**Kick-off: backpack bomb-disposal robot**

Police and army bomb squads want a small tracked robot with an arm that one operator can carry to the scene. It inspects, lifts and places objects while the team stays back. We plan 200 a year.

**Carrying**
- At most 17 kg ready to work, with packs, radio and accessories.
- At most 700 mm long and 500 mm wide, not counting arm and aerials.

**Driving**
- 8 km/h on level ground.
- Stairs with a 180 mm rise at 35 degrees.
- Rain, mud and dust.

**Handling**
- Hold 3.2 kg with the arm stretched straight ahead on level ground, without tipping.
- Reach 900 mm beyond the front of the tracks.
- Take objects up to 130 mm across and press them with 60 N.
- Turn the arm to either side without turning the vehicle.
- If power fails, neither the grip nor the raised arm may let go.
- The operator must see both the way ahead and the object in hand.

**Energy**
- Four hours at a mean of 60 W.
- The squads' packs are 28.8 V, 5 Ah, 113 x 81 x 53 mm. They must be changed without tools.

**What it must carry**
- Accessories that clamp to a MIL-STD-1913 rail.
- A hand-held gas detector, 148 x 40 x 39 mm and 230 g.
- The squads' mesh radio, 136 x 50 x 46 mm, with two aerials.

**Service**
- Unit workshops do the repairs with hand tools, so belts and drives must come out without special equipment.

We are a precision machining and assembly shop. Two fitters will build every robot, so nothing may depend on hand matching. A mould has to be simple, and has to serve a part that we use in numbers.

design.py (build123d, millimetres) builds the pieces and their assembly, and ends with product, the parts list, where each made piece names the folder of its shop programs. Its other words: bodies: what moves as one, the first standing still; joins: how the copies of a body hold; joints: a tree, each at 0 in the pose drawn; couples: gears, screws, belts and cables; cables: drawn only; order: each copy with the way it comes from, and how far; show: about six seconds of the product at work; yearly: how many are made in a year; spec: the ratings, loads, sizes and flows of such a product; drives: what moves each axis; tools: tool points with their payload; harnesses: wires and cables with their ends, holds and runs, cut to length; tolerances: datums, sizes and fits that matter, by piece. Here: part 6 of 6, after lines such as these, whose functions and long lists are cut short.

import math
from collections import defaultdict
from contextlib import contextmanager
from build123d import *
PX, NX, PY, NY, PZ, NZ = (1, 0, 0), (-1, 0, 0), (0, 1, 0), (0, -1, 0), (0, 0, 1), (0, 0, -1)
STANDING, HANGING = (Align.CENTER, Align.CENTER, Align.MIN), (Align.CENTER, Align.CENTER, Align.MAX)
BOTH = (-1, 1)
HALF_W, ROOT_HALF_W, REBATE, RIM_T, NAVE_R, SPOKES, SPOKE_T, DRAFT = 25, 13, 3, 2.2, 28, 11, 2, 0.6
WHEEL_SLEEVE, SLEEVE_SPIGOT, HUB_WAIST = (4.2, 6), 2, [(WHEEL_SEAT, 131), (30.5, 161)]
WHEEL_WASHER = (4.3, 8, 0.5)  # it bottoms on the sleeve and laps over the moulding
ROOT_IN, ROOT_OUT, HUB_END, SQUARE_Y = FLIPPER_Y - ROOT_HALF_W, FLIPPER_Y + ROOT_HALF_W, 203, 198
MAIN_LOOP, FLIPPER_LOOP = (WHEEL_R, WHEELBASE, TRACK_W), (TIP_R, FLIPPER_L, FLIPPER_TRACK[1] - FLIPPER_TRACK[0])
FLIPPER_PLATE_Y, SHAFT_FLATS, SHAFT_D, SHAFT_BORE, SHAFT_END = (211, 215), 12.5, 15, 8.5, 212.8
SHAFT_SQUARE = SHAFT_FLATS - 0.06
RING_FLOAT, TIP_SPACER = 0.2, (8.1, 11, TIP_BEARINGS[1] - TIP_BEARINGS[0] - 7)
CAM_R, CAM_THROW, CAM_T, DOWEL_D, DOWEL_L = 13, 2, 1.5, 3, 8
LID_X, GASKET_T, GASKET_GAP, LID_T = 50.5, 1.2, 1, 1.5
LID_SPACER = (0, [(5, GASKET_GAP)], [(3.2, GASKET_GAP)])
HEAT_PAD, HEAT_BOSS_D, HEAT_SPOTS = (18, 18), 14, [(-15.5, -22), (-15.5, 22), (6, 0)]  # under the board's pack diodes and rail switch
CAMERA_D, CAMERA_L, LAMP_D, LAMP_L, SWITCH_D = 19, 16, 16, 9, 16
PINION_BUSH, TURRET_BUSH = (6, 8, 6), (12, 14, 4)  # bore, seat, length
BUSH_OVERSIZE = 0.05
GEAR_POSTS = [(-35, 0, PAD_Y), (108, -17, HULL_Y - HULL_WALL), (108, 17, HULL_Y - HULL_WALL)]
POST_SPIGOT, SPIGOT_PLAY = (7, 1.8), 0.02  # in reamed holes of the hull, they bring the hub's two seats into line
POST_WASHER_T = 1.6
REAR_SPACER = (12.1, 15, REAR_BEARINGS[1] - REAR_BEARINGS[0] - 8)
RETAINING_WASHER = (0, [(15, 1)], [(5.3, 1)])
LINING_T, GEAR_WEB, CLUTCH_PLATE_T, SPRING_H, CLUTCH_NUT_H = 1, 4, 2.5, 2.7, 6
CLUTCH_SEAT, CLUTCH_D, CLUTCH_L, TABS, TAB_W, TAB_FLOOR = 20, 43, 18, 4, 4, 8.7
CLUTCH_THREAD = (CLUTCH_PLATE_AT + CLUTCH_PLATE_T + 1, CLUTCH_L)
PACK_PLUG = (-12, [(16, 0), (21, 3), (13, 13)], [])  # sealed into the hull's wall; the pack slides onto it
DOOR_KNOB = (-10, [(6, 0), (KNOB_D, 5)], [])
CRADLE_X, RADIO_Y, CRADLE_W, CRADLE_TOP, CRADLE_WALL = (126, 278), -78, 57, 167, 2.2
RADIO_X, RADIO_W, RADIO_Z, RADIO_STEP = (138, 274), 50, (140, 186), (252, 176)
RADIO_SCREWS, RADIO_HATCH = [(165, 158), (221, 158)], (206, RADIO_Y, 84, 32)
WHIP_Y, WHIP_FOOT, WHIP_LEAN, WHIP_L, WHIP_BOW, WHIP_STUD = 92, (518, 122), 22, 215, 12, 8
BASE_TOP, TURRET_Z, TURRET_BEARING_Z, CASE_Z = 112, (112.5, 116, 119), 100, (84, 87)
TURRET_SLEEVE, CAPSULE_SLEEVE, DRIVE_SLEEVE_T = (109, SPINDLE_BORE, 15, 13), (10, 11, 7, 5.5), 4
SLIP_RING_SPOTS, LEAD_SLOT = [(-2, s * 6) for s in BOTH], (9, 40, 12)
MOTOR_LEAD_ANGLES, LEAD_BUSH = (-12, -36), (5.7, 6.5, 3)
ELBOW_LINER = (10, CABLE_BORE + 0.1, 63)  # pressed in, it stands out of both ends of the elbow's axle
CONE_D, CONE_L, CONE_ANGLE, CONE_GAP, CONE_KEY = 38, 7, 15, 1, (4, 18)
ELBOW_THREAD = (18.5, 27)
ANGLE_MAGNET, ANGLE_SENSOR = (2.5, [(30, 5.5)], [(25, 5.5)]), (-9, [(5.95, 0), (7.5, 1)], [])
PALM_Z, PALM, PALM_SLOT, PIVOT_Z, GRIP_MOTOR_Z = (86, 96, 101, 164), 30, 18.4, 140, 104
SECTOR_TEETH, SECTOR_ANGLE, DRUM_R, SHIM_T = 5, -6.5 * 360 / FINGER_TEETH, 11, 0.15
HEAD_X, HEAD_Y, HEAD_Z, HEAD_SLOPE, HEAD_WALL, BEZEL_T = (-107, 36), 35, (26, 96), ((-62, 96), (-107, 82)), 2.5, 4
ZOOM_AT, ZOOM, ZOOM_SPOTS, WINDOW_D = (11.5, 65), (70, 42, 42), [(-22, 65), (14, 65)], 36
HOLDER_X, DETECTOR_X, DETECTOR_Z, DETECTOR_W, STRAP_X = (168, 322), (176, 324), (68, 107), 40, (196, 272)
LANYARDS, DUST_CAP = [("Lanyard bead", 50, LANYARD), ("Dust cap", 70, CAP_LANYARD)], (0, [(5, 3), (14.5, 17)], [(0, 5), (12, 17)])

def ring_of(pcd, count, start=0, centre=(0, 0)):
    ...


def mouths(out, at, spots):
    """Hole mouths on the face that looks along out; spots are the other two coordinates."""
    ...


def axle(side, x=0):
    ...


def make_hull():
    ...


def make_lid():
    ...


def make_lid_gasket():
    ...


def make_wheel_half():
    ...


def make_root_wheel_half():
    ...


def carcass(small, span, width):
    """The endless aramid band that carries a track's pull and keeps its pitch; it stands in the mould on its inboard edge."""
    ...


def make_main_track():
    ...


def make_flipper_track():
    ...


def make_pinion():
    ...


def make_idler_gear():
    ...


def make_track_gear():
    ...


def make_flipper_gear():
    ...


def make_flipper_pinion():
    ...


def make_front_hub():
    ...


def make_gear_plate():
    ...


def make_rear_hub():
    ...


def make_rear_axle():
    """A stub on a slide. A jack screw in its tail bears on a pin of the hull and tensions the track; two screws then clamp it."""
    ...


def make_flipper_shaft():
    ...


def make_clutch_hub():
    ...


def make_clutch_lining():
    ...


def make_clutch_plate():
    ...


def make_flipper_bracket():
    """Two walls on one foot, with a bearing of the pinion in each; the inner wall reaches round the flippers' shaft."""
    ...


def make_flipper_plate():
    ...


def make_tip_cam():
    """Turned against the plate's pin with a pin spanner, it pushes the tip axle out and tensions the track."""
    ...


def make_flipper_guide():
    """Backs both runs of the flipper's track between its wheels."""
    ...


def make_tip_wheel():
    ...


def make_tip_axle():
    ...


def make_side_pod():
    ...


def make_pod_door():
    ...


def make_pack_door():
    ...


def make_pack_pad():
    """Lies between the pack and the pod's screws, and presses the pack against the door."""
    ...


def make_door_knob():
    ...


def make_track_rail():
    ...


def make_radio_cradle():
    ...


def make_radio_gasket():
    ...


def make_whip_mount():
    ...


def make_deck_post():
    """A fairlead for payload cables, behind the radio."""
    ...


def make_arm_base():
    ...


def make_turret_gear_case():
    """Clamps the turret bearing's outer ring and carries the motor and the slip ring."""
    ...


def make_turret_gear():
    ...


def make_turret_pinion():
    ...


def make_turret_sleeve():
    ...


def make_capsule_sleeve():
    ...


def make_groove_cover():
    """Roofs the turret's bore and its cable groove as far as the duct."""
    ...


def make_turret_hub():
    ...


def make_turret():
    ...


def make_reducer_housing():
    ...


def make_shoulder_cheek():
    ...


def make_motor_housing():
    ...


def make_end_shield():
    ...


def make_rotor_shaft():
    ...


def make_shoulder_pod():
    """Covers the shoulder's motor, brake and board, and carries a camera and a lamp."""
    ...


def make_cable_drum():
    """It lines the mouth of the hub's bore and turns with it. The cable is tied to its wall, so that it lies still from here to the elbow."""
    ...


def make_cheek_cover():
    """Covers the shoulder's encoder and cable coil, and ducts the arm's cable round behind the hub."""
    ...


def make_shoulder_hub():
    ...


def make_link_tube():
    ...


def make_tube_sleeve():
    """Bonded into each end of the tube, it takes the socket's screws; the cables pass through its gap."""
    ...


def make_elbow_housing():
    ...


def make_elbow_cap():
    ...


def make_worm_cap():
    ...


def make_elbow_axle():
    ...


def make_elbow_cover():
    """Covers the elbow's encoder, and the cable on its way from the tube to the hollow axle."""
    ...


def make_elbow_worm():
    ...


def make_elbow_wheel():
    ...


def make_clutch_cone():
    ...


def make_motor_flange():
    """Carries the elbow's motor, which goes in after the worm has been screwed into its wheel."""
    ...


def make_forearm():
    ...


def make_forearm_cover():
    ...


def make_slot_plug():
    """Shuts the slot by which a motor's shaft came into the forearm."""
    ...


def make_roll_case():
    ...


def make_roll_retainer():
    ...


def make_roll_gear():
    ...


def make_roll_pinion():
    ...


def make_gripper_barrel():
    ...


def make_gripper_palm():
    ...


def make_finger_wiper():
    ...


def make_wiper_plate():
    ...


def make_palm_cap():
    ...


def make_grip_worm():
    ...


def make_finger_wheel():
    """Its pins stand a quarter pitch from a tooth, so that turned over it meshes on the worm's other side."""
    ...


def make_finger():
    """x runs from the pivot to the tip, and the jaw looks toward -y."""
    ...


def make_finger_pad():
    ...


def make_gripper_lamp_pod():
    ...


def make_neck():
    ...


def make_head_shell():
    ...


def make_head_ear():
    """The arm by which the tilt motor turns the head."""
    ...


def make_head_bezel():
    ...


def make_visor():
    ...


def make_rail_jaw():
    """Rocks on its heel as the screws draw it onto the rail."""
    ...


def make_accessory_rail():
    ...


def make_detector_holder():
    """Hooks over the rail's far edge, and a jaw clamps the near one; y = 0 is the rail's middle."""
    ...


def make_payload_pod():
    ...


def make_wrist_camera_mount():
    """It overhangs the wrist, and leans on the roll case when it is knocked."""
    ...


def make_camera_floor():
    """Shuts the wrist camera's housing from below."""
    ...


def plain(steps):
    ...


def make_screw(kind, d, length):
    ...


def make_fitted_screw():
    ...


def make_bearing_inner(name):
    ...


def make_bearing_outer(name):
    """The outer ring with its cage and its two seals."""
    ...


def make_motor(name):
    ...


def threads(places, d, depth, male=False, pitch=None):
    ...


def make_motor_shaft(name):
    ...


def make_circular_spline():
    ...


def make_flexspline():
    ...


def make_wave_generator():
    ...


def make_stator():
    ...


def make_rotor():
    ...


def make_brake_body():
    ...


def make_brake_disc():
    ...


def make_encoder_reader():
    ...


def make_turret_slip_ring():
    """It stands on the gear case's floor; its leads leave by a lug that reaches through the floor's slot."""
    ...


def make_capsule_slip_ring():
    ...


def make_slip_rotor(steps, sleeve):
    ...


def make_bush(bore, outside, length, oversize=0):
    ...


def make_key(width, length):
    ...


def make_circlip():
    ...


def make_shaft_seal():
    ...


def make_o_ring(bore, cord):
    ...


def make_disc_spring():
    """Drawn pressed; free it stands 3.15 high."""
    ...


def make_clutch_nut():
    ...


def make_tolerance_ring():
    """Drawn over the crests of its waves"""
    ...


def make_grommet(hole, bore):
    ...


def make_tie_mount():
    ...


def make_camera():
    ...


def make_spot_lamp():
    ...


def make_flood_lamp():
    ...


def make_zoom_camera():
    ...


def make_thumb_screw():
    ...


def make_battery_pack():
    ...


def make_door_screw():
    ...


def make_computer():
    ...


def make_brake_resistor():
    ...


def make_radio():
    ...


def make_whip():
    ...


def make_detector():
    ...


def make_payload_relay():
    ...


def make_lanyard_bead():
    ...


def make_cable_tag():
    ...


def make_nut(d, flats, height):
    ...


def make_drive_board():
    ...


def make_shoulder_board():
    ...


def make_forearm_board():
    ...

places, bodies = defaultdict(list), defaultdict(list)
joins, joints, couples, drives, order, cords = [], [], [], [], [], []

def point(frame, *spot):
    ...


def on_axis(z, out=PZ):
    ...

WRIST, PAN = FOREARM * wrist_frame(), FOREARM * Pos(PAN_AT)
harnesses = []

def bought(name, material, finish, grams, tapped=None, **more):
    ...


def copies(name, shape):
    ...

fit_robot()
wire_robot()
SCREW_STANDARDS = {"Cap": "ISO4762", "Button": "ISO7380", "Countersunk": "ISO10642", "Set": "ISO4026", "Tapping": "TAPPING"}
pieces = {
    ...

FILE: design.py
    "Shoulder stator": bought("frameless brushless motor kit, 50 across, 28 V 0.54 N m, 18 slots, Hall sensors", "laminated silicon steel", "copper", 114),
    "Shoulder rotor": bought("frameless brushless motor kit, 50 across, 28 V 0.54 N m, 18 slots, Hall sensors", "steel ring with neodymium magnets", "nickel", 49),
    "Shoulder brake": bought("slim spring-applied brake 0.5 N m, 24 V, bore 6, 46 x 12.5", "steel", "zinc steel", 105),
    "Brake disc": bought("slim spring-applied brake 0.5 N m, 24 V, bore 6, 46 x 12.5", "steel", "blackened steel", 10),
    "Encoder reader": bought("absolute magnetic encoder ring and reader, bore 15, 14 bit, PWM output", "PBT", "black plastic", 7),
    "Encoder ring": bought("absolute magnetic encoder ring and reader, bore 15, 14 bit, PWM output", "steel", "nickel", 7),
    "Angle sensor": bought("absolute magnetic angle sensor 6 mm, off the axis, 12 bit, PWM output, with leads", "PBT", "black plastic", 1),
    "Angle magnet": bought("bonded ring magnet 30 x 25 x 3, magnetised across", "ferrite", "blackened steel", 3),
    "Turret slip ring": bought("slip ring 20 mm, 10 circuits of 5 A, with absolute angle sensor", "PBT", "black plastic", 16, threads(mouths(NZ, CASE_Z[1], SLIP_RING_SPOTS), 2, 6)),
    "Turret slip rotor": bought("slip ring 20 mm, 10 circuits of 5 A, with absolute angle sensor", "PBT", "brass", 8),
    "Capsule slip ring": bought("flanged capsule slip ring 12.5 mm, 12 circuits of 2 A", "PBT", "black plastic", 4),
    "Capsule slip rotor": bought("flanged capsule slip ring 12.5 mm, 12 circuits of 2 A", "PBT", "brass", 2),
    "Elbow bearing outer": bought("sealed ball bearing 61808-2RS, 40 x 52 x 7", "bearing steel", "ground steel", 16),
    "Elbow bearing inner": bought("sealed ball bearing 61808-2RS, 40 x 52 x 7", "bearing steel", "ground steel", 16),
    "Shoulder bearing outer": bought("sealed slim ball bearing, 60 x 75 x 7", "bearing steel", "ground steel", 32),
    "Shoulder bearing inner": bought("sealed slim ball bearing, 60 x 75 x 7", "bearing steel", "ground steel", 28),
    "Roll bearing outer": bought("sealed crossed roller ring, 25 x 41 x 8 bearing", "bearing steel", "ground steel", 36),
    "Roll bearing inner": bought("sealed crossed roller ring, 25 x 41 x 8 bearing", "bearing steel", "ground steel", 12),
    "Turret bearing outer": bought("sealed crossed roller ring, 40 x 65 x 10 bearing", "bearing steel", "ground steel", 118),
    "Turret bearing inner": bought("sealed crossed roller ring, 40 x 65 x 10 bearing", "bearing steel", "ground steel", 40),
    "Bearing 686 outer": bought("BEARING 686", "bearing steel", "ground steel", 1.8),
    "Bearing 686 inner": bought("BEARING 686", "bearing steel", "ground steel", 1),
    "Bearing 608 outer": bought("BEARING 608", "bearing steel", "ground steel", 8),
    "Bearing 608 inner": bought("BEARING 608", "bearing steel", "ground steel", 4),
    "Bearing 6800 outer": bought("BEARING 6800", "bearing steel", "ground steel", 3.5),
    "Bearing 6800 inner": bought("BEARING 6800", "bearing steel", "ground steel", 2),
    "Bearing 6001 outer": bought("BEARING 6001", "bearing steel", "ground steel", 14),
    "Bearing 6001 inner": bought("BEARING 6001", "bearing steel", "ground steel", 8),
    "Bearing 6802 outer": bought("BEARING 6802", "bearing steel", "ground steel", 4),
    "Bearing 6802 inner": bought("BEARING 6802", "bearing steel", "ground steel", 3),
    "Bearing 6902 outer": bought("BEARING 6902", "bearing steel", "ground steel", 10),
    "Bearing 6902 inner": bought("BEARING 6902", "bearing steel", "ground steel", 6),
    "Bearing 6903 outer": bought("BEARING 6903", "bearing steel", "ground steel", 11),
    "Bearing 6903 inner": bought("BEARING 6903", "bearing steel", "ground steel", 7),
    "Bearing 6805 outer": bought("BEARING 6805", "bearing steel", "ground steel", 13),
    "Bearing 6805 inner": bought("BEARING 6805", "bearing steel", "ground steel", 9),
    "Bearing 708 outer": bought("angular contact ball bearing 708 AC, 8 x 22 x 7", "bearing steel", "ground steel", 8),
    "Bearing 708 inner": bought("angular contact ball bearing 708 AC, 8 x 22 x 7", "bearing steel", "ground steel", 4),
    "Bearing 7001 outer": bought("angular contact ball bearing 7001 AC, 12 x 28 x 8", "bearing steel", "ground steel", 14),
    "Bearing 7001 inner": bought("angular contact ball bearing 7001 AC, 12 x 28 x 8", "bearing steel", "ground steel", 8),
    "Hub seal": bought("rotary shaft seal 28 x 40 x 7, type A, nbr", "rubber", "black rubber", 10),
    "Main carcass": bought("endless woven aramid belt, 1330 x 52 x 0.8", "aramid fabric", "black rubber", 55),
    "Flipper carcass": bought("endless woven aramid belt, 704 x 26 x 0.8", "aramid fabric", "black rubber", 15),
    "Hub circlip": bought("shaft circlip DIN 471 25 x 1.2, groove 23.9 x 1.3", "spring steel", "blackened steel", 1.8, flexible=True),
    "Hub key": bought("round-ended key 4 x 4 x 12", "steel C45", "bright steel", 1.4),
    "Cone key": bought("round-ended key 4 x 4 x 18", "steel C45", "bright steel", 2.1),
    "Generator key": bought("round-ended key 3 x 3 x 10", "steel C45", "bright steel", 0.7),
    "Brake key": bought("round-ended key 2 x 2 x 6", "steel C45", "bright steel", 0.2),
    "Shaft bush": bought("wrapped composite bush 15 x 17 x 15", "bronze", "bronze", 6),
    "Tolerance ring": bought("split corrugated tolerance ring 43 x 45 x 7, slips at 21 N m", "spring steel", "bright steel", 3, flexible=True),
    "Pinion bush": bought("polymer plain bush 6 x 8 x 6, 35 MPa", "acetal", "yellow plastic", 0.2),
    "Turret bush": bought("polymer plain bush 12 x 14 x 4, 35 MPa", "acetal", "yellow plastic", 0.2),
    "Front wheel sleeve": bought("spacer tube 6 x 4.2 x 52", "aluminium", "aluminium", 2),
    "Rear wheel sleeve": bought("spacer tube 6 x 4.2 x 50", "aluminium", "aluminium", 1.9),
    "Root wheel sleeve": bought("spacer tube 6 x 4.2 x 28", "aluminium", "aluminium", 1.1),
    "Wheel washer": bought("small washer ISO7092 M4, 8 x 0.5, stainless", "stainless steel", "stainless steel", 0.14),
    "Rear spacer": bought("spacer tube 15 x 12.1 x 38", "aluminium", "aluminium", 6.3),
    "Tip spacer": bought("spacer tube 11 x 8.1 x 12", "aluminium", "aluminium", 1.4),
    "Finger shim": bought("PTFE shim washer 22 x 6.1 x 0.15", "PTFE", "white plastic", 0.15),
    "Elbow liner": bought("PTFE tube 11.1 x 10, 63 long", "PTFE", "white plastic", 2.3),
    "Lead bush": bought("nylon insulating bush for a 6.5 mm hole, 5.7 bore, 3 long", "PA6", "white plastic", 0.03),
    "Retaining washer": bought("large washer ISO7093 M5, 15 x 1, stainless", "stainless steel", "stainless steel", 1.2),
    "Post washer": bought("heavy washer DIN7349 M4, 12 x 1.6, stainless", "stainless steel", "blackened steel", 1.2),
    "Disc spring": bought("clutch disc spring, 40 across, 2.25 thick, 4400 N as fitted", "spring steel", "blackened steel", 16),
    "Clutch nut": bought("self-locking slotted nut KM4, M20 x 1", "steel", "zinc steel", 19, threads(on_axis(CLUTCH_NUT_H), CLUTCH_SEAT, CLUTCH_NUT_H, pitch=1)),
    "Clutch pin": bought("slotted spring pin ISO 8752 5 x 24, heavy duty, 17.54 kN", "spring steel", "blackened steel", 2.2),
    "Dowel 5x12": {"bought": "ISO2338 5x12"},
    "Dowel 3x8": {"bought": "ISO2338 3x8"},
    "Dowel 3x18": {"bought": "ISO2338 3x18"},
    "Dowel 6x30": {"bought": "ISO2338 6x30"},
    "Nut M3": {"bought": "ISO4032 M3"},
    "Thin nut M8": {"bought": "ISO4035 M8"},
    "Fitted screw": bought("short-thread shoulder screw 4 x 4, M3 x 3.3", "steel", "blackened steel", 1.4, threads(on_axis(-4), 3, 3.3, male=True)),
    "Lid spacer": bought("spacer ring 5 x 3.2 x 1", "aluminium", "aluminium", 0.03),
    "Brake resistor": bought("aluminium-housed braking resistor 3.3 ohm, 150 W on a heat sink, with leads", "aluminium", "aluminium", 38),
    "Heat pad": bought("insulating silicone gap pad, 14 round x 1.2, 6 W/mK", "silicone", "grey rubber", 0.5),
    "Insert M6": {"bought": "INSERT M6x10"},
    "Insert M4": {"bought": "INSERT M4x6"},
    "Elbow O-ring": {"bought": "ORING 40x1.5"},
    "Turret O-ring": {"bought": "ORING 50x2"},
    "Pack plug": bought("blind-mate bulkhead power connector M16 x 1, 2 pins of 25 A, IP68, potted leads, with O-rings", "PBT", "black plastic", 10,
                        threads(on_axis(0), 16, 12, male=True, pitch=1)),
    "Door screw": bought("flat knurled thumb screw DIN 653 M4 x 8", "aluminium", "black anodised", 2.2, threads(on_axis(0), 4, 8, male=True)),
    "Cable grommet": bought("rubber grommet for an 8 mm hole, 8 x 3.6, 2 mm panel", "rubber", "black rubber", 0.4),
    "Tie mount": bought("self-adhesive cable tie mount 12.5 x 12.5", "PA6", "white plastic", 0.3),
    "Camera": bought("sealed wide-angle camera 19 mm, 12 V 0.8 W", "aluminium", "black paint", 11),
    "Spot lamp": bought("sealed LED lamp 16 mm, 12 V 1.5 W", "aluminium", "white plastic", 5),
    "Flood lamp": bought("sealed LED flood lamp 24 x 18, 12 V 3 W", "aluminium", "white plastic", 12),
    "Zoom camera": bought("zoom block camera 10x, 12 V 3 W", "aluminium", "black paint", 135, threads(mouths(PY, HEAD_Y - HEAD_WALL, ZOOM_SPOTS), 3, 5)),
    "Head window": bought("glass window 36 x 2", "glass", "clear", 5),
    "Head vent": bought("membrane pressure vent 6 mm", "PA6", "black plastic", 1.5),
    "Thumb screw": bought("fluted thumb screw M6 x 12, head 20 x 19", "stainless steel", "black plastic", 8, threads(on_axis(0), 6, 12, male=True)),
    "Power switch": bought("sealed latching push switch 16 mm, 36 V 5 A", "stainless steel", "black paint", 14, threads(on_axis(0), SWITCH_D, 12, male=True, pitch=1)),
    "Panel nut": bought("lock nut M16 x 1", "brass", "nickel", 3, threads(on_axis(0), SWITCH_D, 3, pitch=1)),
    "Battery pack": bought("sealed lithium-ion battery pack 28.8 V 5 Ah, 15 A, with protection board, thermistor and blind-mate socket", "PC-ABS", "black plastic", 650),
    "Computer": bought("embedded computer with differential video inputs, encoder and inertial sensor, 12 V 8 W", "aluminium", "aluminium", 190),
    "Radio": bought("mesh radio 2.4 GHz with two antenna ports, 12 V 8 W", "aluminium", "black paint", 360, threads(mouths(NY, RADIO_Y - RADIO_W / 2, RADIO_SCREWS), 4, 8)),
    "Whip antenna": bought("whip antenna 2.4 GHz, 215 long, with sealed stud and coaxial lead", "glass fibre", "black plastic", 24, threads(on_axis(0), 8, WHIP_STUD, male=True, pitch=1.25)),
    "Gas detector": bought("hand-held gas detector with its own battery", "PC-ABS", "dark grey plastic", 230, threads(mouths(NX, DETECTOR_X[0], [(0, sum(DETECTOR_Z) / 2)]), 4, 8)),
    "Payload relay": bought("potted two-channel relay module 12 V 2 A", "PBT", "black plastic", 35),
    "Payload socket": bought("M12 panel connector, 4 pins", "brass", "nickel", 12, threads(on_axis(13), 12, 10, male=True, pitch=1)),
    "Payload plug": bought("M12 cable plug, 4 pins", "PA6", "black plastic", 14, threads(on_axis(13), 12, 9, pitch=1)),
    "Dust cap": bought("M12 dust cap on a cord", "PA6", "black plastic", 1.2),
    "Lanyard bead": bought("cord end bead 6 mm", "PA6", "black plastic", 0.1),
    "Cable tag": bought("flag cable marker", "PA6", "orange plastic", 0.1),
    **{name: {"bought": f"{SCREW_STANDARDS[name.split()[0]]} {name.split()[-1]}", "finish": "stainless steel" if name.endswith("M5x10") else "blackened steel"}
       for name in places if name.split()[0] in SCREW_STANDARDS},
}
for name, (start, end) in (("Clutch hub", CLUTCH_THREAD), ("Elbow axle", ELBOW_THREAD)):
    pieces[name]["threads"] = threads(on_axis(end), CLUTCH_SEAT, end - start, male=True, pitch=1)
pieces["Door knob"]["threads"] = threads(on_axis(DOOR_KNOB[0], NZ), 6, 8, male=True)

if __name__ == "__main__":
    assembly = Compound(children=[
        *copies("Hull", make_hull()),  # Hull
        *copies("Gear plate", make_gear_plate()),  # Gear plate
        *copies("Flipper bracket", make_flipper_bracket()),  # Flipper bracket
        *copies("Arm base", make_arm_base()),  # Arm base
        *copies("Turret gear case", make_turret_gear_case()),  # Turret gear case
        *copies("Motor housing", make_motor_housing()),  # Motor housing
        *copies("End shield", make_end_shield()),  # End shield
        *copies("Link tube", make_link_tube()),  # Link tube
        *copies("Elbow cap", make_elbow_cap()),  # Elbow cap
        *copies("Worm cap", make_worm_cap()),  # Worm cap
        *copies("Motor flange", make_motor_flange()),  # Motor flange
        *copies("Forearm", make_forearm()),  # Forearm
        *copies("Roll case", make_roll_case()),  # Roll case
        *copies("Pod door", make_pod_door()),  # Pod door
        *copies("Pack door", make_pack_door()),  # Pack door
        *copies("Tube sleeve", make_tube_sleeve()),  # Tube sleeve
        *copies("Palm cap", make_palm_cap()),  # Palm cap
        *copies("Neck", make_neck()),  # Neck
        *copies("Head ear", make_head_ear()),  # Head ear
        *copies("Head bezel", make_head_bezel()),  # Head bezel
        *copies("Accessory rail", make_accessory_rail()),  # Accessory rail
        *copies("Rear hub", make_rear_hub()),  # Rear hub
        *copies("Front hub", make_front_hub()),  # Front hub
        *copies("Rear axle", make_rear_axle()),  # Rear axle
        *copies("Flipper plate", make_flipper_plate()),  # Flipper plate
        *copies("Turret", make_turret()),  # Turret
        *copies("Reducer housing", make_reducer_housing()),  # Reducer housing
        *copies("Shoulder cheek", make_shoulder_cheek()),  # Shoulder cheek
        *copies("Shoulder hub", make_shoulder_hub()),  # Shoulder hub
        *copies("Elbow housing", make_elbow_housing()),  # Elbow housing
        *copies("Gripper barrel", make_gripper_barrel()),  # Gripper barrel
        *copies("Gripper palm", make_gripper_palm()),  # Gripper palm
        *copies("Finger", make_finger()),  # Finger
        *copies("Roll gear", make_roll_gear()),  # Roll gear
        *copies("Roll retainer", make_roll_retainer()),  # Roll retainer
        *copies("Track gear", make_track_gear()),  # Track gear
        *copies("Turret gear", make_turret_gear()),  # Turret gear
        *copies("Turret pinion", make_turret_pinion()),  # Turret pinion
        *copies("Groove cover", make_groove_cover()),  # Groove cover
        *copies("Cable drum", make_cable_drum()),  # Cable drum
        *copies("Finger wiper", make_finger_wiper()),  # Finger wiper
        *copies("Wiper plate", make_wiper_plate()),  # Wiper plate
        *copies("Turret hub", make_turret_hub()),  # Turret hub
        *copies("Elbow axle", make_elbow_axle()),  # Elbow axle
        *copies("Flipper shaft", make_flipper_shaft()),  # Flipper shaft
        *copies("Lid", make_lid()),  # Lid
        *copies("Forearm cover", make_forearm_cover()),  # Forearm cover
        *copies("Pinion", make_pinion()),  # Pinion
        *copies("Idler gear", make_idler_gear()),  # Idler gear
        *copies("Flipper gear", make_flipper_gear()),  # Flipper gear
        *copies("Flipper pinion", make_flipper_pinion()),  # Flipper pinion
        *copies("Roll pinion", make_roll_pinion()),  # Roll pinion
        *copies("Clutch hub", make_clutch_hub()),  # Clutch hub
        *copies("Clutch plate", make_clutch_plate()),  # Clutch plate
        *copies("Clutch cone", make_clutch_cone()),  # Clutch cone
        *copies("Rotor shaft", make_rotor_shaft()),  # Rotor shaft
        *copies("Elbow worm", make_elbow_worm()),  # Elbow worm
        *copies("Grip worm", make_grip_worm()),  # Grip worm
        *copies("Elbow wheel", make_elbow_wheel()),  # Elbow wheel
        *copies("Finger wheel", make_finger_wheel()),  # Finger wheel
        *copies("Tip axle", make_tip_axle()),  # Tip axle
        *copies("Tip cam", make_tip_cam()),  # Tip cam
        *copies("Tip wheel", make_tip_wheel()),  # Tip wheel
        *copies("Track rail", make_track_rail()),  # Track rail
        *copies("Whip mount", make_whip_mount()),  # Whip mount
        *copies("Deck post", make_deck_post()),  # Deck post
        *copies("Shoulder pod", make_shoulder_pod()),  # Shoulder pod
        *copies("Cheek cover", make_cheek_cover()),  # Cheek cover
        *copies("Elbow cover", make_elbow_cover()),  # Elbow cover
        *copies("Gripper lamp pod", make_gripper_lamp_pod()),  # Gripper lamp pod
        *copies("Head shell", make_head_shell()),  # Head shell
        *copies("Visor", make_visor()),  # Visor
        *copies("Detector holder", make_detector_holder()),  # Detector holder
        *copies("Rail jaw", make_rail_jaw()),  # Rail jaw
        *copies("Slot plug", make_slot_plug()),  # Slot plug
        *copies("Payload pod", make_payload_pod()),  # Payload pod
        *copies("Wrist camera mount", make_wrist_camera_mount()),  # Wrist camera mount
        *copies("Camera floor", make_camera_floor()),  # Camera floor
        *copies("Radio gasket", make_radio_gasket()),  # Radio gasket
        *copies("Door knob", make_door_knob()),  # Door knob
        *copies("Wheel half", make_wheel_half()),  # Wheel half
        *copies("Root wheel half", make_root_wheel_half()),  # Root wheel half
        *copies("Side pod", make_side_pod()),  # Side pod
        *copies("Flipper guide", make_flipper_guide()),  # Flipper guide
        *copies("Radio cradle", make_radio_cradle()),  # Radio cradle
        *copies("Main track", make_main_track()),  # Main track
        *copies("Flipper track", make_flipper_track()),  # Flipper track
        *copies("Finger pad", make_finger_pad()),  # Finger pad
        *copies("Pack pad", make_pack_pad()),  # Pack pad
        *copies("Lid gasket", make_lid_gasket()),  # Lid gasket
        *copies("Clutch lining", make_clutch_lining()),  # Clutch lining
        *copies("Drive board", make_drive_board()),  # Drive board
        *copies("Shoulder board", make_shoulder_board()),  # Shoulder board
        *copies("Forearm board", make_forearm_board()),  # Forearm board
        *copies("Track motor", make_motor("Track")),  # Track motor
        *copies("Track motor shaft", make_motor_shaft("Track")),  # Track motor shaft
        *copies("Flipper motor", make_motor("Flipper")),  # Flipper motor
        *copies("Flipper motor shaft", make_motor_shaft("Flipper")),  # Flipper motor shaft
        *copies("Turret motor", make_motor("Turret")),  # Turret motor
        *copies("Turret motor shaft", make_motor_shaft("Turret")),  # Turret motor shaft
        *copies("Elbow motor", make_motor("Elbow")),  # Elbow motor
        *copies("Elbow motor shaft", make_motor_shaft("Elbow")),  # Elbow motor shaft
        *copies("Wrist motor", make_motor("Wrist")),  # Wrist motor
        *copies("Wrist motor shaft", make_motor_shaft("Wrist")),  # Wrist motor shaft
        *copies("Grip motor", make_motor("Grip")),  # Grip motor
        *copies("Grip motor shaft", make_motor_shaft("Grip")),  # Grip motor shaft

        *copies("Head motor", make_motor("Head")),  # Head motor
        *copies("Head motor shaft", make_motor_shaft("Head")),  # Head motor shaft
        *copies("Tilt motor", make_motor("Tilt")),  # Tilt motor
        *copies("Tilt motor shaft", make_motor_shaft("Tilt")),  # Tilt motor shaft
        *copies("Circular spline", make_circular_spline()),  # Circular spline
        *copies("Flexspline", make_flexspline()),  # Flexspline
        *copies("Wave generator", make_wave_generator()),  # Wave generator
        *copies("Shoulder stator", make_stator()),  # Shoulder stator
        *copies("Shoulder rotor", make_rotor()),  # Shoulder rotor
        *copies("Shoulder brake", make_brake_body()),  # Shoulder brake
        *copies("Brake disc", make_brake_disc()),  # Brake disc
        *copies("Encoder reader", make_encoder_reader()),  # Encoder reader
        *copies("Encoder ring", plain((0, [(22.2, 5)], [(15.04, 5)]))),  # Encoder ring
        *copies("Angle sensor", plain(ANGLE_SENSOR)),  # Angle sensor
        *copies("Angle magnet", plain(ANGLE_MAGNET)),  # Angle magnet
        *copies("Turret slip ring", make_turret_slip_ring()),  # Turret slip ring
        *copies("Turret slip rotor", make_slip_rotor((96, [(10, 108), (15, 113.5), (12, 118.2)], []), TURRET_SLEEVE)),  # Turret slip rotor
        *copies("Turret sleeve", make_turret_sleeve()),  # Turret sleeve
        *copies("Capsule slip ring", make_capsule_slip_ring()),  # Capsule slip ring
        *copies("Capsule slip rotor", make_slip_rotor((-10, [(7, 14.5)], []), CAPSULE_SLEEVE)),  # Capsule slip rotor
        *copies("Capsule sleeve", make_capsule_sleeve()),  # Capsule sleeve
        *copies("Elbow bearing outer", make_bearing_outer("elbow")),  # Elbow bearing outer
        *copies("Elbow bearing inner", make_bearing_inner("elbow")),  # Elbow bearing inner
        *copies("Shoulder bearing outer", make_bearing_outer("shoulder")),  # Shoulder bearing outer
        *copies("Shoulder bearing inner", make_bearing_inner("shoulder")),  # Shoulder bearing inner
        *copies("Roll bearing outer", make_bearing_outer("roll")),  # Roll bearing outer
        *copies("Roll bearing inner", make_bearing_inner("roll")),  # Roll bearing inner
        *copies("Turret bearing outer", make_bearing_outer("turret")),  # Turret bearing outer
        *copies("Turret bearing inner", make_bearing_inner("turret")),  # Turret bearing inner
        *copies("Bearing 686 outer", make_bearing_outer("686")),  # Bearing 686 outer
        *copies("Bearing 686 inner", make_bearing_inner("686")),  # Bearing 686 inner
        *copies("Bearing 608 outer", make_bearing_outer("608")),  # Bearing 608 outer
        *copies("Bearing 608 inner", make_bearing_inner("608")),  # Bearing 608 inner
        *copies("Bearing 6800 outer", make_bearing_outer("6800")),  # Bearing 6800 outer
        *copies("Bearing 6800 inner", make_bearing_inner("6800")),  # Bearing 6800 inner
        *copies("Bearing 6001 outer", make_bearing_outer("6001")),  # Bearing 6001 outer
        *copies("Bearing 6001 inner", make_bearing_inner("6001")),  # Bearing 6001 inner
        *copies("Bearing 6802 outer", make_bearing_outer("6802")),  # Bearing 6802 outer
        *copies("Bearing 6802 inner", make_bearing_inner("6802")),  # Bearing 6802 inner
        *copies("Bearing 6902 outer", make_bearing_outer("6902")),  # Bearing 6902 outer
        *copies("Bearing 6902 inner", make_bearing_inner("6902")),  # Bearing 6902 inner
        *copies("Bearing 6903 outer", make_bearing_outer("6903")),  # Bearing 6903 outer
        *copies("Bearing 6903 inner", make_bearing_inner("6903")),  # Bearing 6903 inner
        *copies("Bearing 6805 outer", make_bearing_outer("6805")),  # Bearing 6805 outer
        *copies("Bearing 6805 inner", make_bearing_inner("6805")),  # Bearing 6805 inner
        *copies("Bearing 708 outer", make_bearing_outer("708")),  # Bearing 708 outer
        *copies("Bearing 708 inner", make_bearing_inner("708")),  # Bearing 708 inner
        *copies("Bearing 7001 outer", make_bearing_outer("7001")),  # Bearing 7001 outer
        *copies("Bearing 7001 inner", make_bearing_inner("7001")),  # Bearing 7001 inner
        *copies("Hub seal", make_shaft_seal()),  # Hub seal
        *copies("Main carcass", carcass(*MAIN_LOOP)),  # Main carcass
        *copies("Flipper carcass", carcass(*FLIPPER_LOOP)),  # Flipper carcass
        *copies("Hub circlip", make_circlip()),  # Hub circlip
        *copies("Hub key", make_key(4, 12)),  # Hub key
        *copies("Cone key", make_key(*CONE_KEY)),  # Cone key
        *copies("Generator key", make_key(3, 10)),  # Generator key
        *copies("Brake key", make_key(2, 6)),  # Brake key
        *copies("Shaft bush", plain((0, [(17, 15)], [(15.05, 15)]))),  # Shaft bush
        *copies("Pinion bush", make_bush(*PINION_BUSH, BUSH_OVERSIZE)),  # Pinion bush
        *copies("Turret bush", make_bush(*TURRET_BUSH, BUSH_OVERSIZE)),  # Turret bush
        *copies("Front wheel sleeve", make_bush(*WHEEL_SLEEVE, 2 * HALF_W + SLEEVE_SPIGOT)),  # Front wheel sleeve
        *copies("Rear wheel sleeve", make_bush(*WHEEL_SLEEVE, 2 * HALF_W)),  # Rear wheel sleeve
        *copies("Root wheel sleeve", make_bush(*WHEEL_SLEEVE, 2 * ROOT_HALF_W + SLEEVE_SPIGOT)),  # Root wheel sleeve
        *copies("Wheel washer", make_bush(*WHEEL_WASHER)),  # Wheel washer
        *copies("Rear spacer", make_bush(*REAR_SPACER)),  # Rear spacer
        *copies("Tip spacer", make_bush(*TIP_SPACER)),  # Tip spacer
        *copies("Finger shim", make_bush(6.1, 2 * DRUM_R, SHIM_T)),  # Finger shim
        *copies("Elbow liner", make_bush(*ELBOW_LINER)),  # Elbow liner
        *copies("Lead bush", make_bush(LEAD_BUSH[0], LEAD_BUSH[1] - 0.05, LEAD_BUSH[2])),  # Lead bush
        *copies("Tolerance ring", make_tolerance_ring()),  # Tolerance ring
        *copies("Retaining washer", plain(RETAINING_WASHER)),  # Retaining washer
        *copies("Post washer", plain((0, [(12, POST_WASHER_T)], [(4.3, POST_WASHER_T)]))),  # Post washer
        *copies("Disc spring", make_disc_spring()),  # Disc spring
        *copies("Clutch nut", make_clutch_nut()),  # Clutch nut
        *copies("Clutch pin", plain((-24, [(5, 0)], [(3, 0)]))),  # Clutch pin
        *copies("Dowel 5x12", plain((0, [(5, 12)], []))),  # Dowel 5x12
        *copies("Dowel 3x8", plain((0, [(DOWEL_D, DOWEL_L)], []))),  # Dowel 3x8
        *copies("Dowel 3x18", plain((0, [(3, 18)], []))),  # Dowel 3x18
        *copies("Dowel 6x30", plain((0, [(6, 30)], []))),  # Dowel 6x30
        *copies("Nut M3", make_nut(3, 5.5, 2.4)),  # Nut M3
        *copies("Thin nut M8", make_nut(8, 13, 4)),  # Thin nut M8
        *copies("Fitted screw", make_fitted_screw()),  # Fitted screw
        *copies("Lid spacer", plain(LID_SPACER)),  # Lid spacer
        *copies("Brake resistor", make_brake_resistor()),  # Brake resistor
        *copies("Heat pad", Cylinder(HEAT_BOSS_D / 2, GASKET_T, align=STANDING)),  # Heat pad
        *copies("Insert M6", plain((-10, [(7, 0)], [(6, 0)]))),  # Insert M6
        *copies("Insert M4", plain((-6, [(5, 0)], [(4, 0)]))),  # Insert M4
        *copies("Elbow O-ring", make_o_ring(40, 1.5)),  # Elbow O-ring
        *copies("Turret O-ring", make_o_ring(50, 2)),  # Turret O-ring
        *copies("Pack plug", plain(PACK_PLUG)),  # Pack plug
        *copies("Door screw", make_door_screw()),  # Door screw
        *copies("Cable grommet", make_grommet(8, 3.6)),  # Cable grommet
        *copies("Tie mount", make_tie_mount()),  # Tie mount
        *copies("Camera", make_camera()),  # Camera
        *copies("Spot lamp", make_spot_lamp()),  # Spot lamp
        *copies("Flood lamp", make_flood_lamp()),  # Flood lamp
        *copies("Zoom camera", make_zoom_camera()),  # Zoom camera
        *copies("Head window", plain((-2.5, [(WINDOW_D, -0.5)], []))),  # Head window
        *copies("Head vent", plain((-7, [(6, 0), (11, 4), (8, 16)], []))),  # Head vent
        *copies("Thumb screw", make_thumb_screw()),  # Thumb screw
        *copies("Power switch", plain((-22, [(12, -12), (SWITCH_D, 0), (19, 2), (13, 3.5)], []))),  # Power switch
        *copies("Panel nut", make_nut(SWITCH_D, 19, -3)),  # Panel nut
        *copies("Battery pack", make_battery_pack()),  # Battery pack
        *copies("Computer", make_computer()),  # Computer
        *copies("Radio", make_radio()),  # Radio
        *copies("Whip antenna", make_whip()),  # Whip antenna
        *copies("Gas detector", make_detector()),  # Gas detector
        *copies("Payload relay", make_payload_relay()),  # Payload relay
        *copies("Payload socket", plain((-9, [(15.9, 0), (19, 3), (12, 13)], []))),  # Payload socket
        *copies("Payload plug", plain((4, [(15, 16), (14, 36), (8, 44)], [(12, 13), (0, 44)]))),  # Payload plug
        *copies("Cable tag", make_cable_tag()),  # Cable tag
        *copies("Lanyard bead", make_lanyard_bead()),  # Lanyard bead
        *copies("Dust cap", plain(DUST_CAP)),  # Dust cap
        *copies("Cap screw M2.5x8", make_screw("Cap", 2.5, 8)),  # Cap screw M2.5x8
        *copies("Cap screw M2.5x10", make_screw("Cap", 2.5, 10)),  # Cap screw M2.5x10
        *copies("Cap screw M3x20", make_screw("Cap", 3, 20)),  # Cap screw M3x20
        *copies("Cap screw M4x12", make_screw("Cap", 4, 12)),  # Cap screw M4x12
        *copies("Cap screw M4x16", make_screw("Cap", 4, 16)),  # Cap screw M4x16
        *copies("Cap screw M4x55", make_screw("Cap", 4, 55)),  # Cap screw M4x55
        *copies("Cap screw M4x60", make_screw("Cap", 4, 60)),  # Cap screw M4x60
        *copies("Cap screw M5x12", make_screw("Cap", 5, 12)),  # Cap screw M5x12
        *copies("Button screw M3x5", make_screw("Button", 3, 5)),  # Button screw M3x5
        *copies("Button screw M3x6", make_screw("Button", 3, 6)),  # Button screw M3x6
        *copies("Button screw M3x8", make_screw("Button", 3, 8)),  # Button screw M3x8
        *copies("Button screw M3x10", make_screw("Button", 3, 10)),  # Button screw M3x10
        *copies("Button screw M3x12", make_screw("Button", 3, 12)),  # Button screw M3x12
        *copies("Button screw M3x16", make_screw("Button", 3, 16)),  # Button screw M3x16
        *copies("Button screw M4x8", make_screw("Button", 4, 8)),  # Button screw M4x8
        *copies("Button screw M4x10", make_screw("Button", 4, 10)),  # Button screw M4x10
        *copies("Button screw M4x25", make_screw("Button", 4, 25)),  # Button screw M4x25
        *copies("Button screw M4x35", make_screw("Button", 4, 35)),  # Button screw M4x35
        *copies("Button screw M5x10", make_screw("Button", 5, 10)),  # Button screw M5x10
        *copies("Button screw M10x16", make_screw("Button", 10, 16)),  # Button screw M10x16
        *copies("Countersunk screw M2x6", make_screw("Countersunk", 2, 6)),  # Countersunk screw M2x6
        *copies("Countersunk screw M2x8", make_screw("Countersunk", 2, 8)),  # Countersunk screw M2x8
        *copies("Countersunk screw M2x10", make_screw("Countersunk", 2, 10)),  # Countersunk screw M2x10
        *copies("Countersunk screw M2.5x10", make_screw("Countersunk", 2.5, 10)),  # Countersunk screw M2.5x10
        *copies("Countersunk screw M3x8", make_screw("Countersunk", 3, 8)),  # Countersunk screw M3x8
        *copies("Countersunk screw M3x10", make_screw("Countersunk", 3, 10)),  # Countersunk screw M3x10
        *copies("Countersunk screw M3x12", make_screw("Countersunk", 3, 12)),  # Countersunk screw M3x12
        *copies("Countersunk screw M3x30", make_screw("Countersunk", 3, 30)),  # Countersunk screw M3x30
        *copies("Countersunk screw M4x10", make_screw("Countersunk", 4, 10)),  # Countersunk screw M4x10
        *copies("Countersunk screw M5x16", make_screw("Countersunk", 5, 16)),  # Countersunk screw M5x16
        *copies("Countersunk screw M6x16", make_screw("Countersunk", 6, 16)),  # Countersunk screw M6x16
        *copies("Set screw M3x12", make_screw("Set", 3, 12)),  # Set screw M3x12
        *copies("Set screw M3x20", make_screw("Set", 3, 20)),  # Set screw M3x20
        *copies("Tapping screw 2.9x9.5", make_screw("Tapping", 2.9, 9.5)),  # Tapping screw 2.9x9.5
        *copies("Tapping screw 2.9x13", make_screw("Tapping", 2.9, 13)),  # Tapping screw 2.9x13
    ])

# Machine screws are set with thread locker, which also seals those that pass the hull; the arm base and the arm's covers
# lie on a film of flange sealant; neither is drawn
# The controller keeps the links off each other. It lowers the flippers before the arm reaches forward, loaded or empty. With a load
# it limits the reach to the side, and softens the ramps.
# Supply rails:
#   VBAT, 28.8 V: the two 15 A packs, each through AWG12 leads, a shunt, a 20 A fuse and a diode on the drive board (Left pack, Right pack).
#     The controller reads each pack's current and voltage ahead of its diode, and slows the drives so that neither gives more than 13 A;
#     on one pack, or on two that are unequally charged, the robot keeps its torque and loses speed.
#   VSW, 28.8 V, 1.9 A: VBAT through a 3 A fuse and the power switch on the tail (Switch); it feeds the converters
#   VM, 28.8 V, 24.5 A with all drives and the tool at their rating: VBAT through three MOSFETs that the switch and the controller
#     both cut; without it the brakes close. A track's peak takes 20 A in its phases, and is there up to half speed.
#     The arm's branch has an 8 A fuse, the brakes one of 1.25 A on each board. Above 35 V a chopper with a 12 A fuse burns up to 370 W;
#     the tracks give back 320 W at their rating (Brake resistor).
#   +12V, 2 A: computer, radio, nose and tail cameras, nose lamp (Computer, Radio, Nose, Tail camera)
#   +12V_ARM, 2 A: the arm's boards, cameras and lamps; it climbs the arm with VM, CAN on a twisted pair, and video on a coaxial cable
#     whose screen goes to the computer's differential input (Turret feed, Shoulder feed, Arm bus)
#   +12V_TOOL, 2 A: VM through a 1.5 A fuse and a current-limited converter of its own on the forearm board; behind the arming switch
#     it is ARMED, and feeds only the payload relay and its outlet (Payload, Payload outlet)
#   +3V3: a regulator on each board, for its controller, Hall sensors and encoders
# Drivers and inputs:
#   drive board: a three-phase bridge, a brake output and Hall inputs for each track (Left and Right phases and sensors); an H-bridge,
#     an encoder input and an angle input for the flippers (Flipper motor and angle) and, with a brake output, the turret (Turret motor and angle)
#   shoulder board: a three-phase bridge, a brake output, Hall and angle inputs (Shoulder phases, sensors and angle)
#   forearm board: an H-bridge each, with an angle input for elbow (Elbow) and tilt (Head feed, Head), encoder and angle inputs for pan
#     (Pan motor and angle) and wrist (Wrist motor and angle), and an encoder input for the grip (Gripper feed, Gripper)
product = {
    "name": "Tracked EOD robot with arm",
    "yearly": 200,
    "pieces": pieces,
    "bodies": bodies,
    "joins": joins,
    "joints": joints,
    "couples": couples,
    "drives": drives,
    "tools": [{"on": "Gripper palm-1", "at": point(WRIST, 0, 0, PIVOT_Z + 90), "payload_kg": 3.2}],
    "order": order,
    "harnesses": harnesses,
    # A gear plate's three spigots go into the hull at once, and the flipper shaft's squares into their plates
    "tolerances": {
        "Hull": {"features": [{"at": point(axle(side), x, v, y + 1), "size": "H7", "position": 0.032} for side in BOTH for x, v, y in GEAR_POSTS]},
        "Gear plate": {"features": [{"at": [x + (POST_SPIGOT[0] - SPIGOT_PLAY) / 2, v, y + 1], "size": "h7", "position": 0.035} for x, v, y in GEAR_POSTS]},
        "Flipper shaft": {"features": [{"at": [*flat, side * (SQUARE_Y + SHAFT_END) / 2], "place": 0.032} for side in BOTH for flat in ring_of(SHAFT_SQUARE, 4)]},
    },
    # the payload pod's lanyards
    "cables": [{"d": 1.5, "finish": "black plastic", "through": cord} for cord in cords],
    "show": [
        {"light": True, "seconds": 0.3},
        {"move": {"left track": 360, "right track": 360, "flippers": 70, "pan": 50}, "seconds": 1.4},
        {"move": {"flippers": -18, "turret": 25, "shoulder": 98, "elbow": 72, "pan": 0, "tilt": 20}, "seconds": 1.8},
        {"move": {"gripper": -32}, "seconds": 0.6},
        {"move": {"turret": -35, "shoulder": 65, "elbow": 95, "wrist": 180, "tilt": -20}, "seconds": 1.6},
        {"move": {"flippers": 0, "turret": 0, "shoulder": 0, "elbow": 0, "wrist": 0, "gripper": 0, "tilt": 0}, "seconds": 1.6},
    ],
    "spec": {"grams": 17000, "size": [None, 437, None], "volts": 28.8, "watts": 60, "run_hours": 4},
}
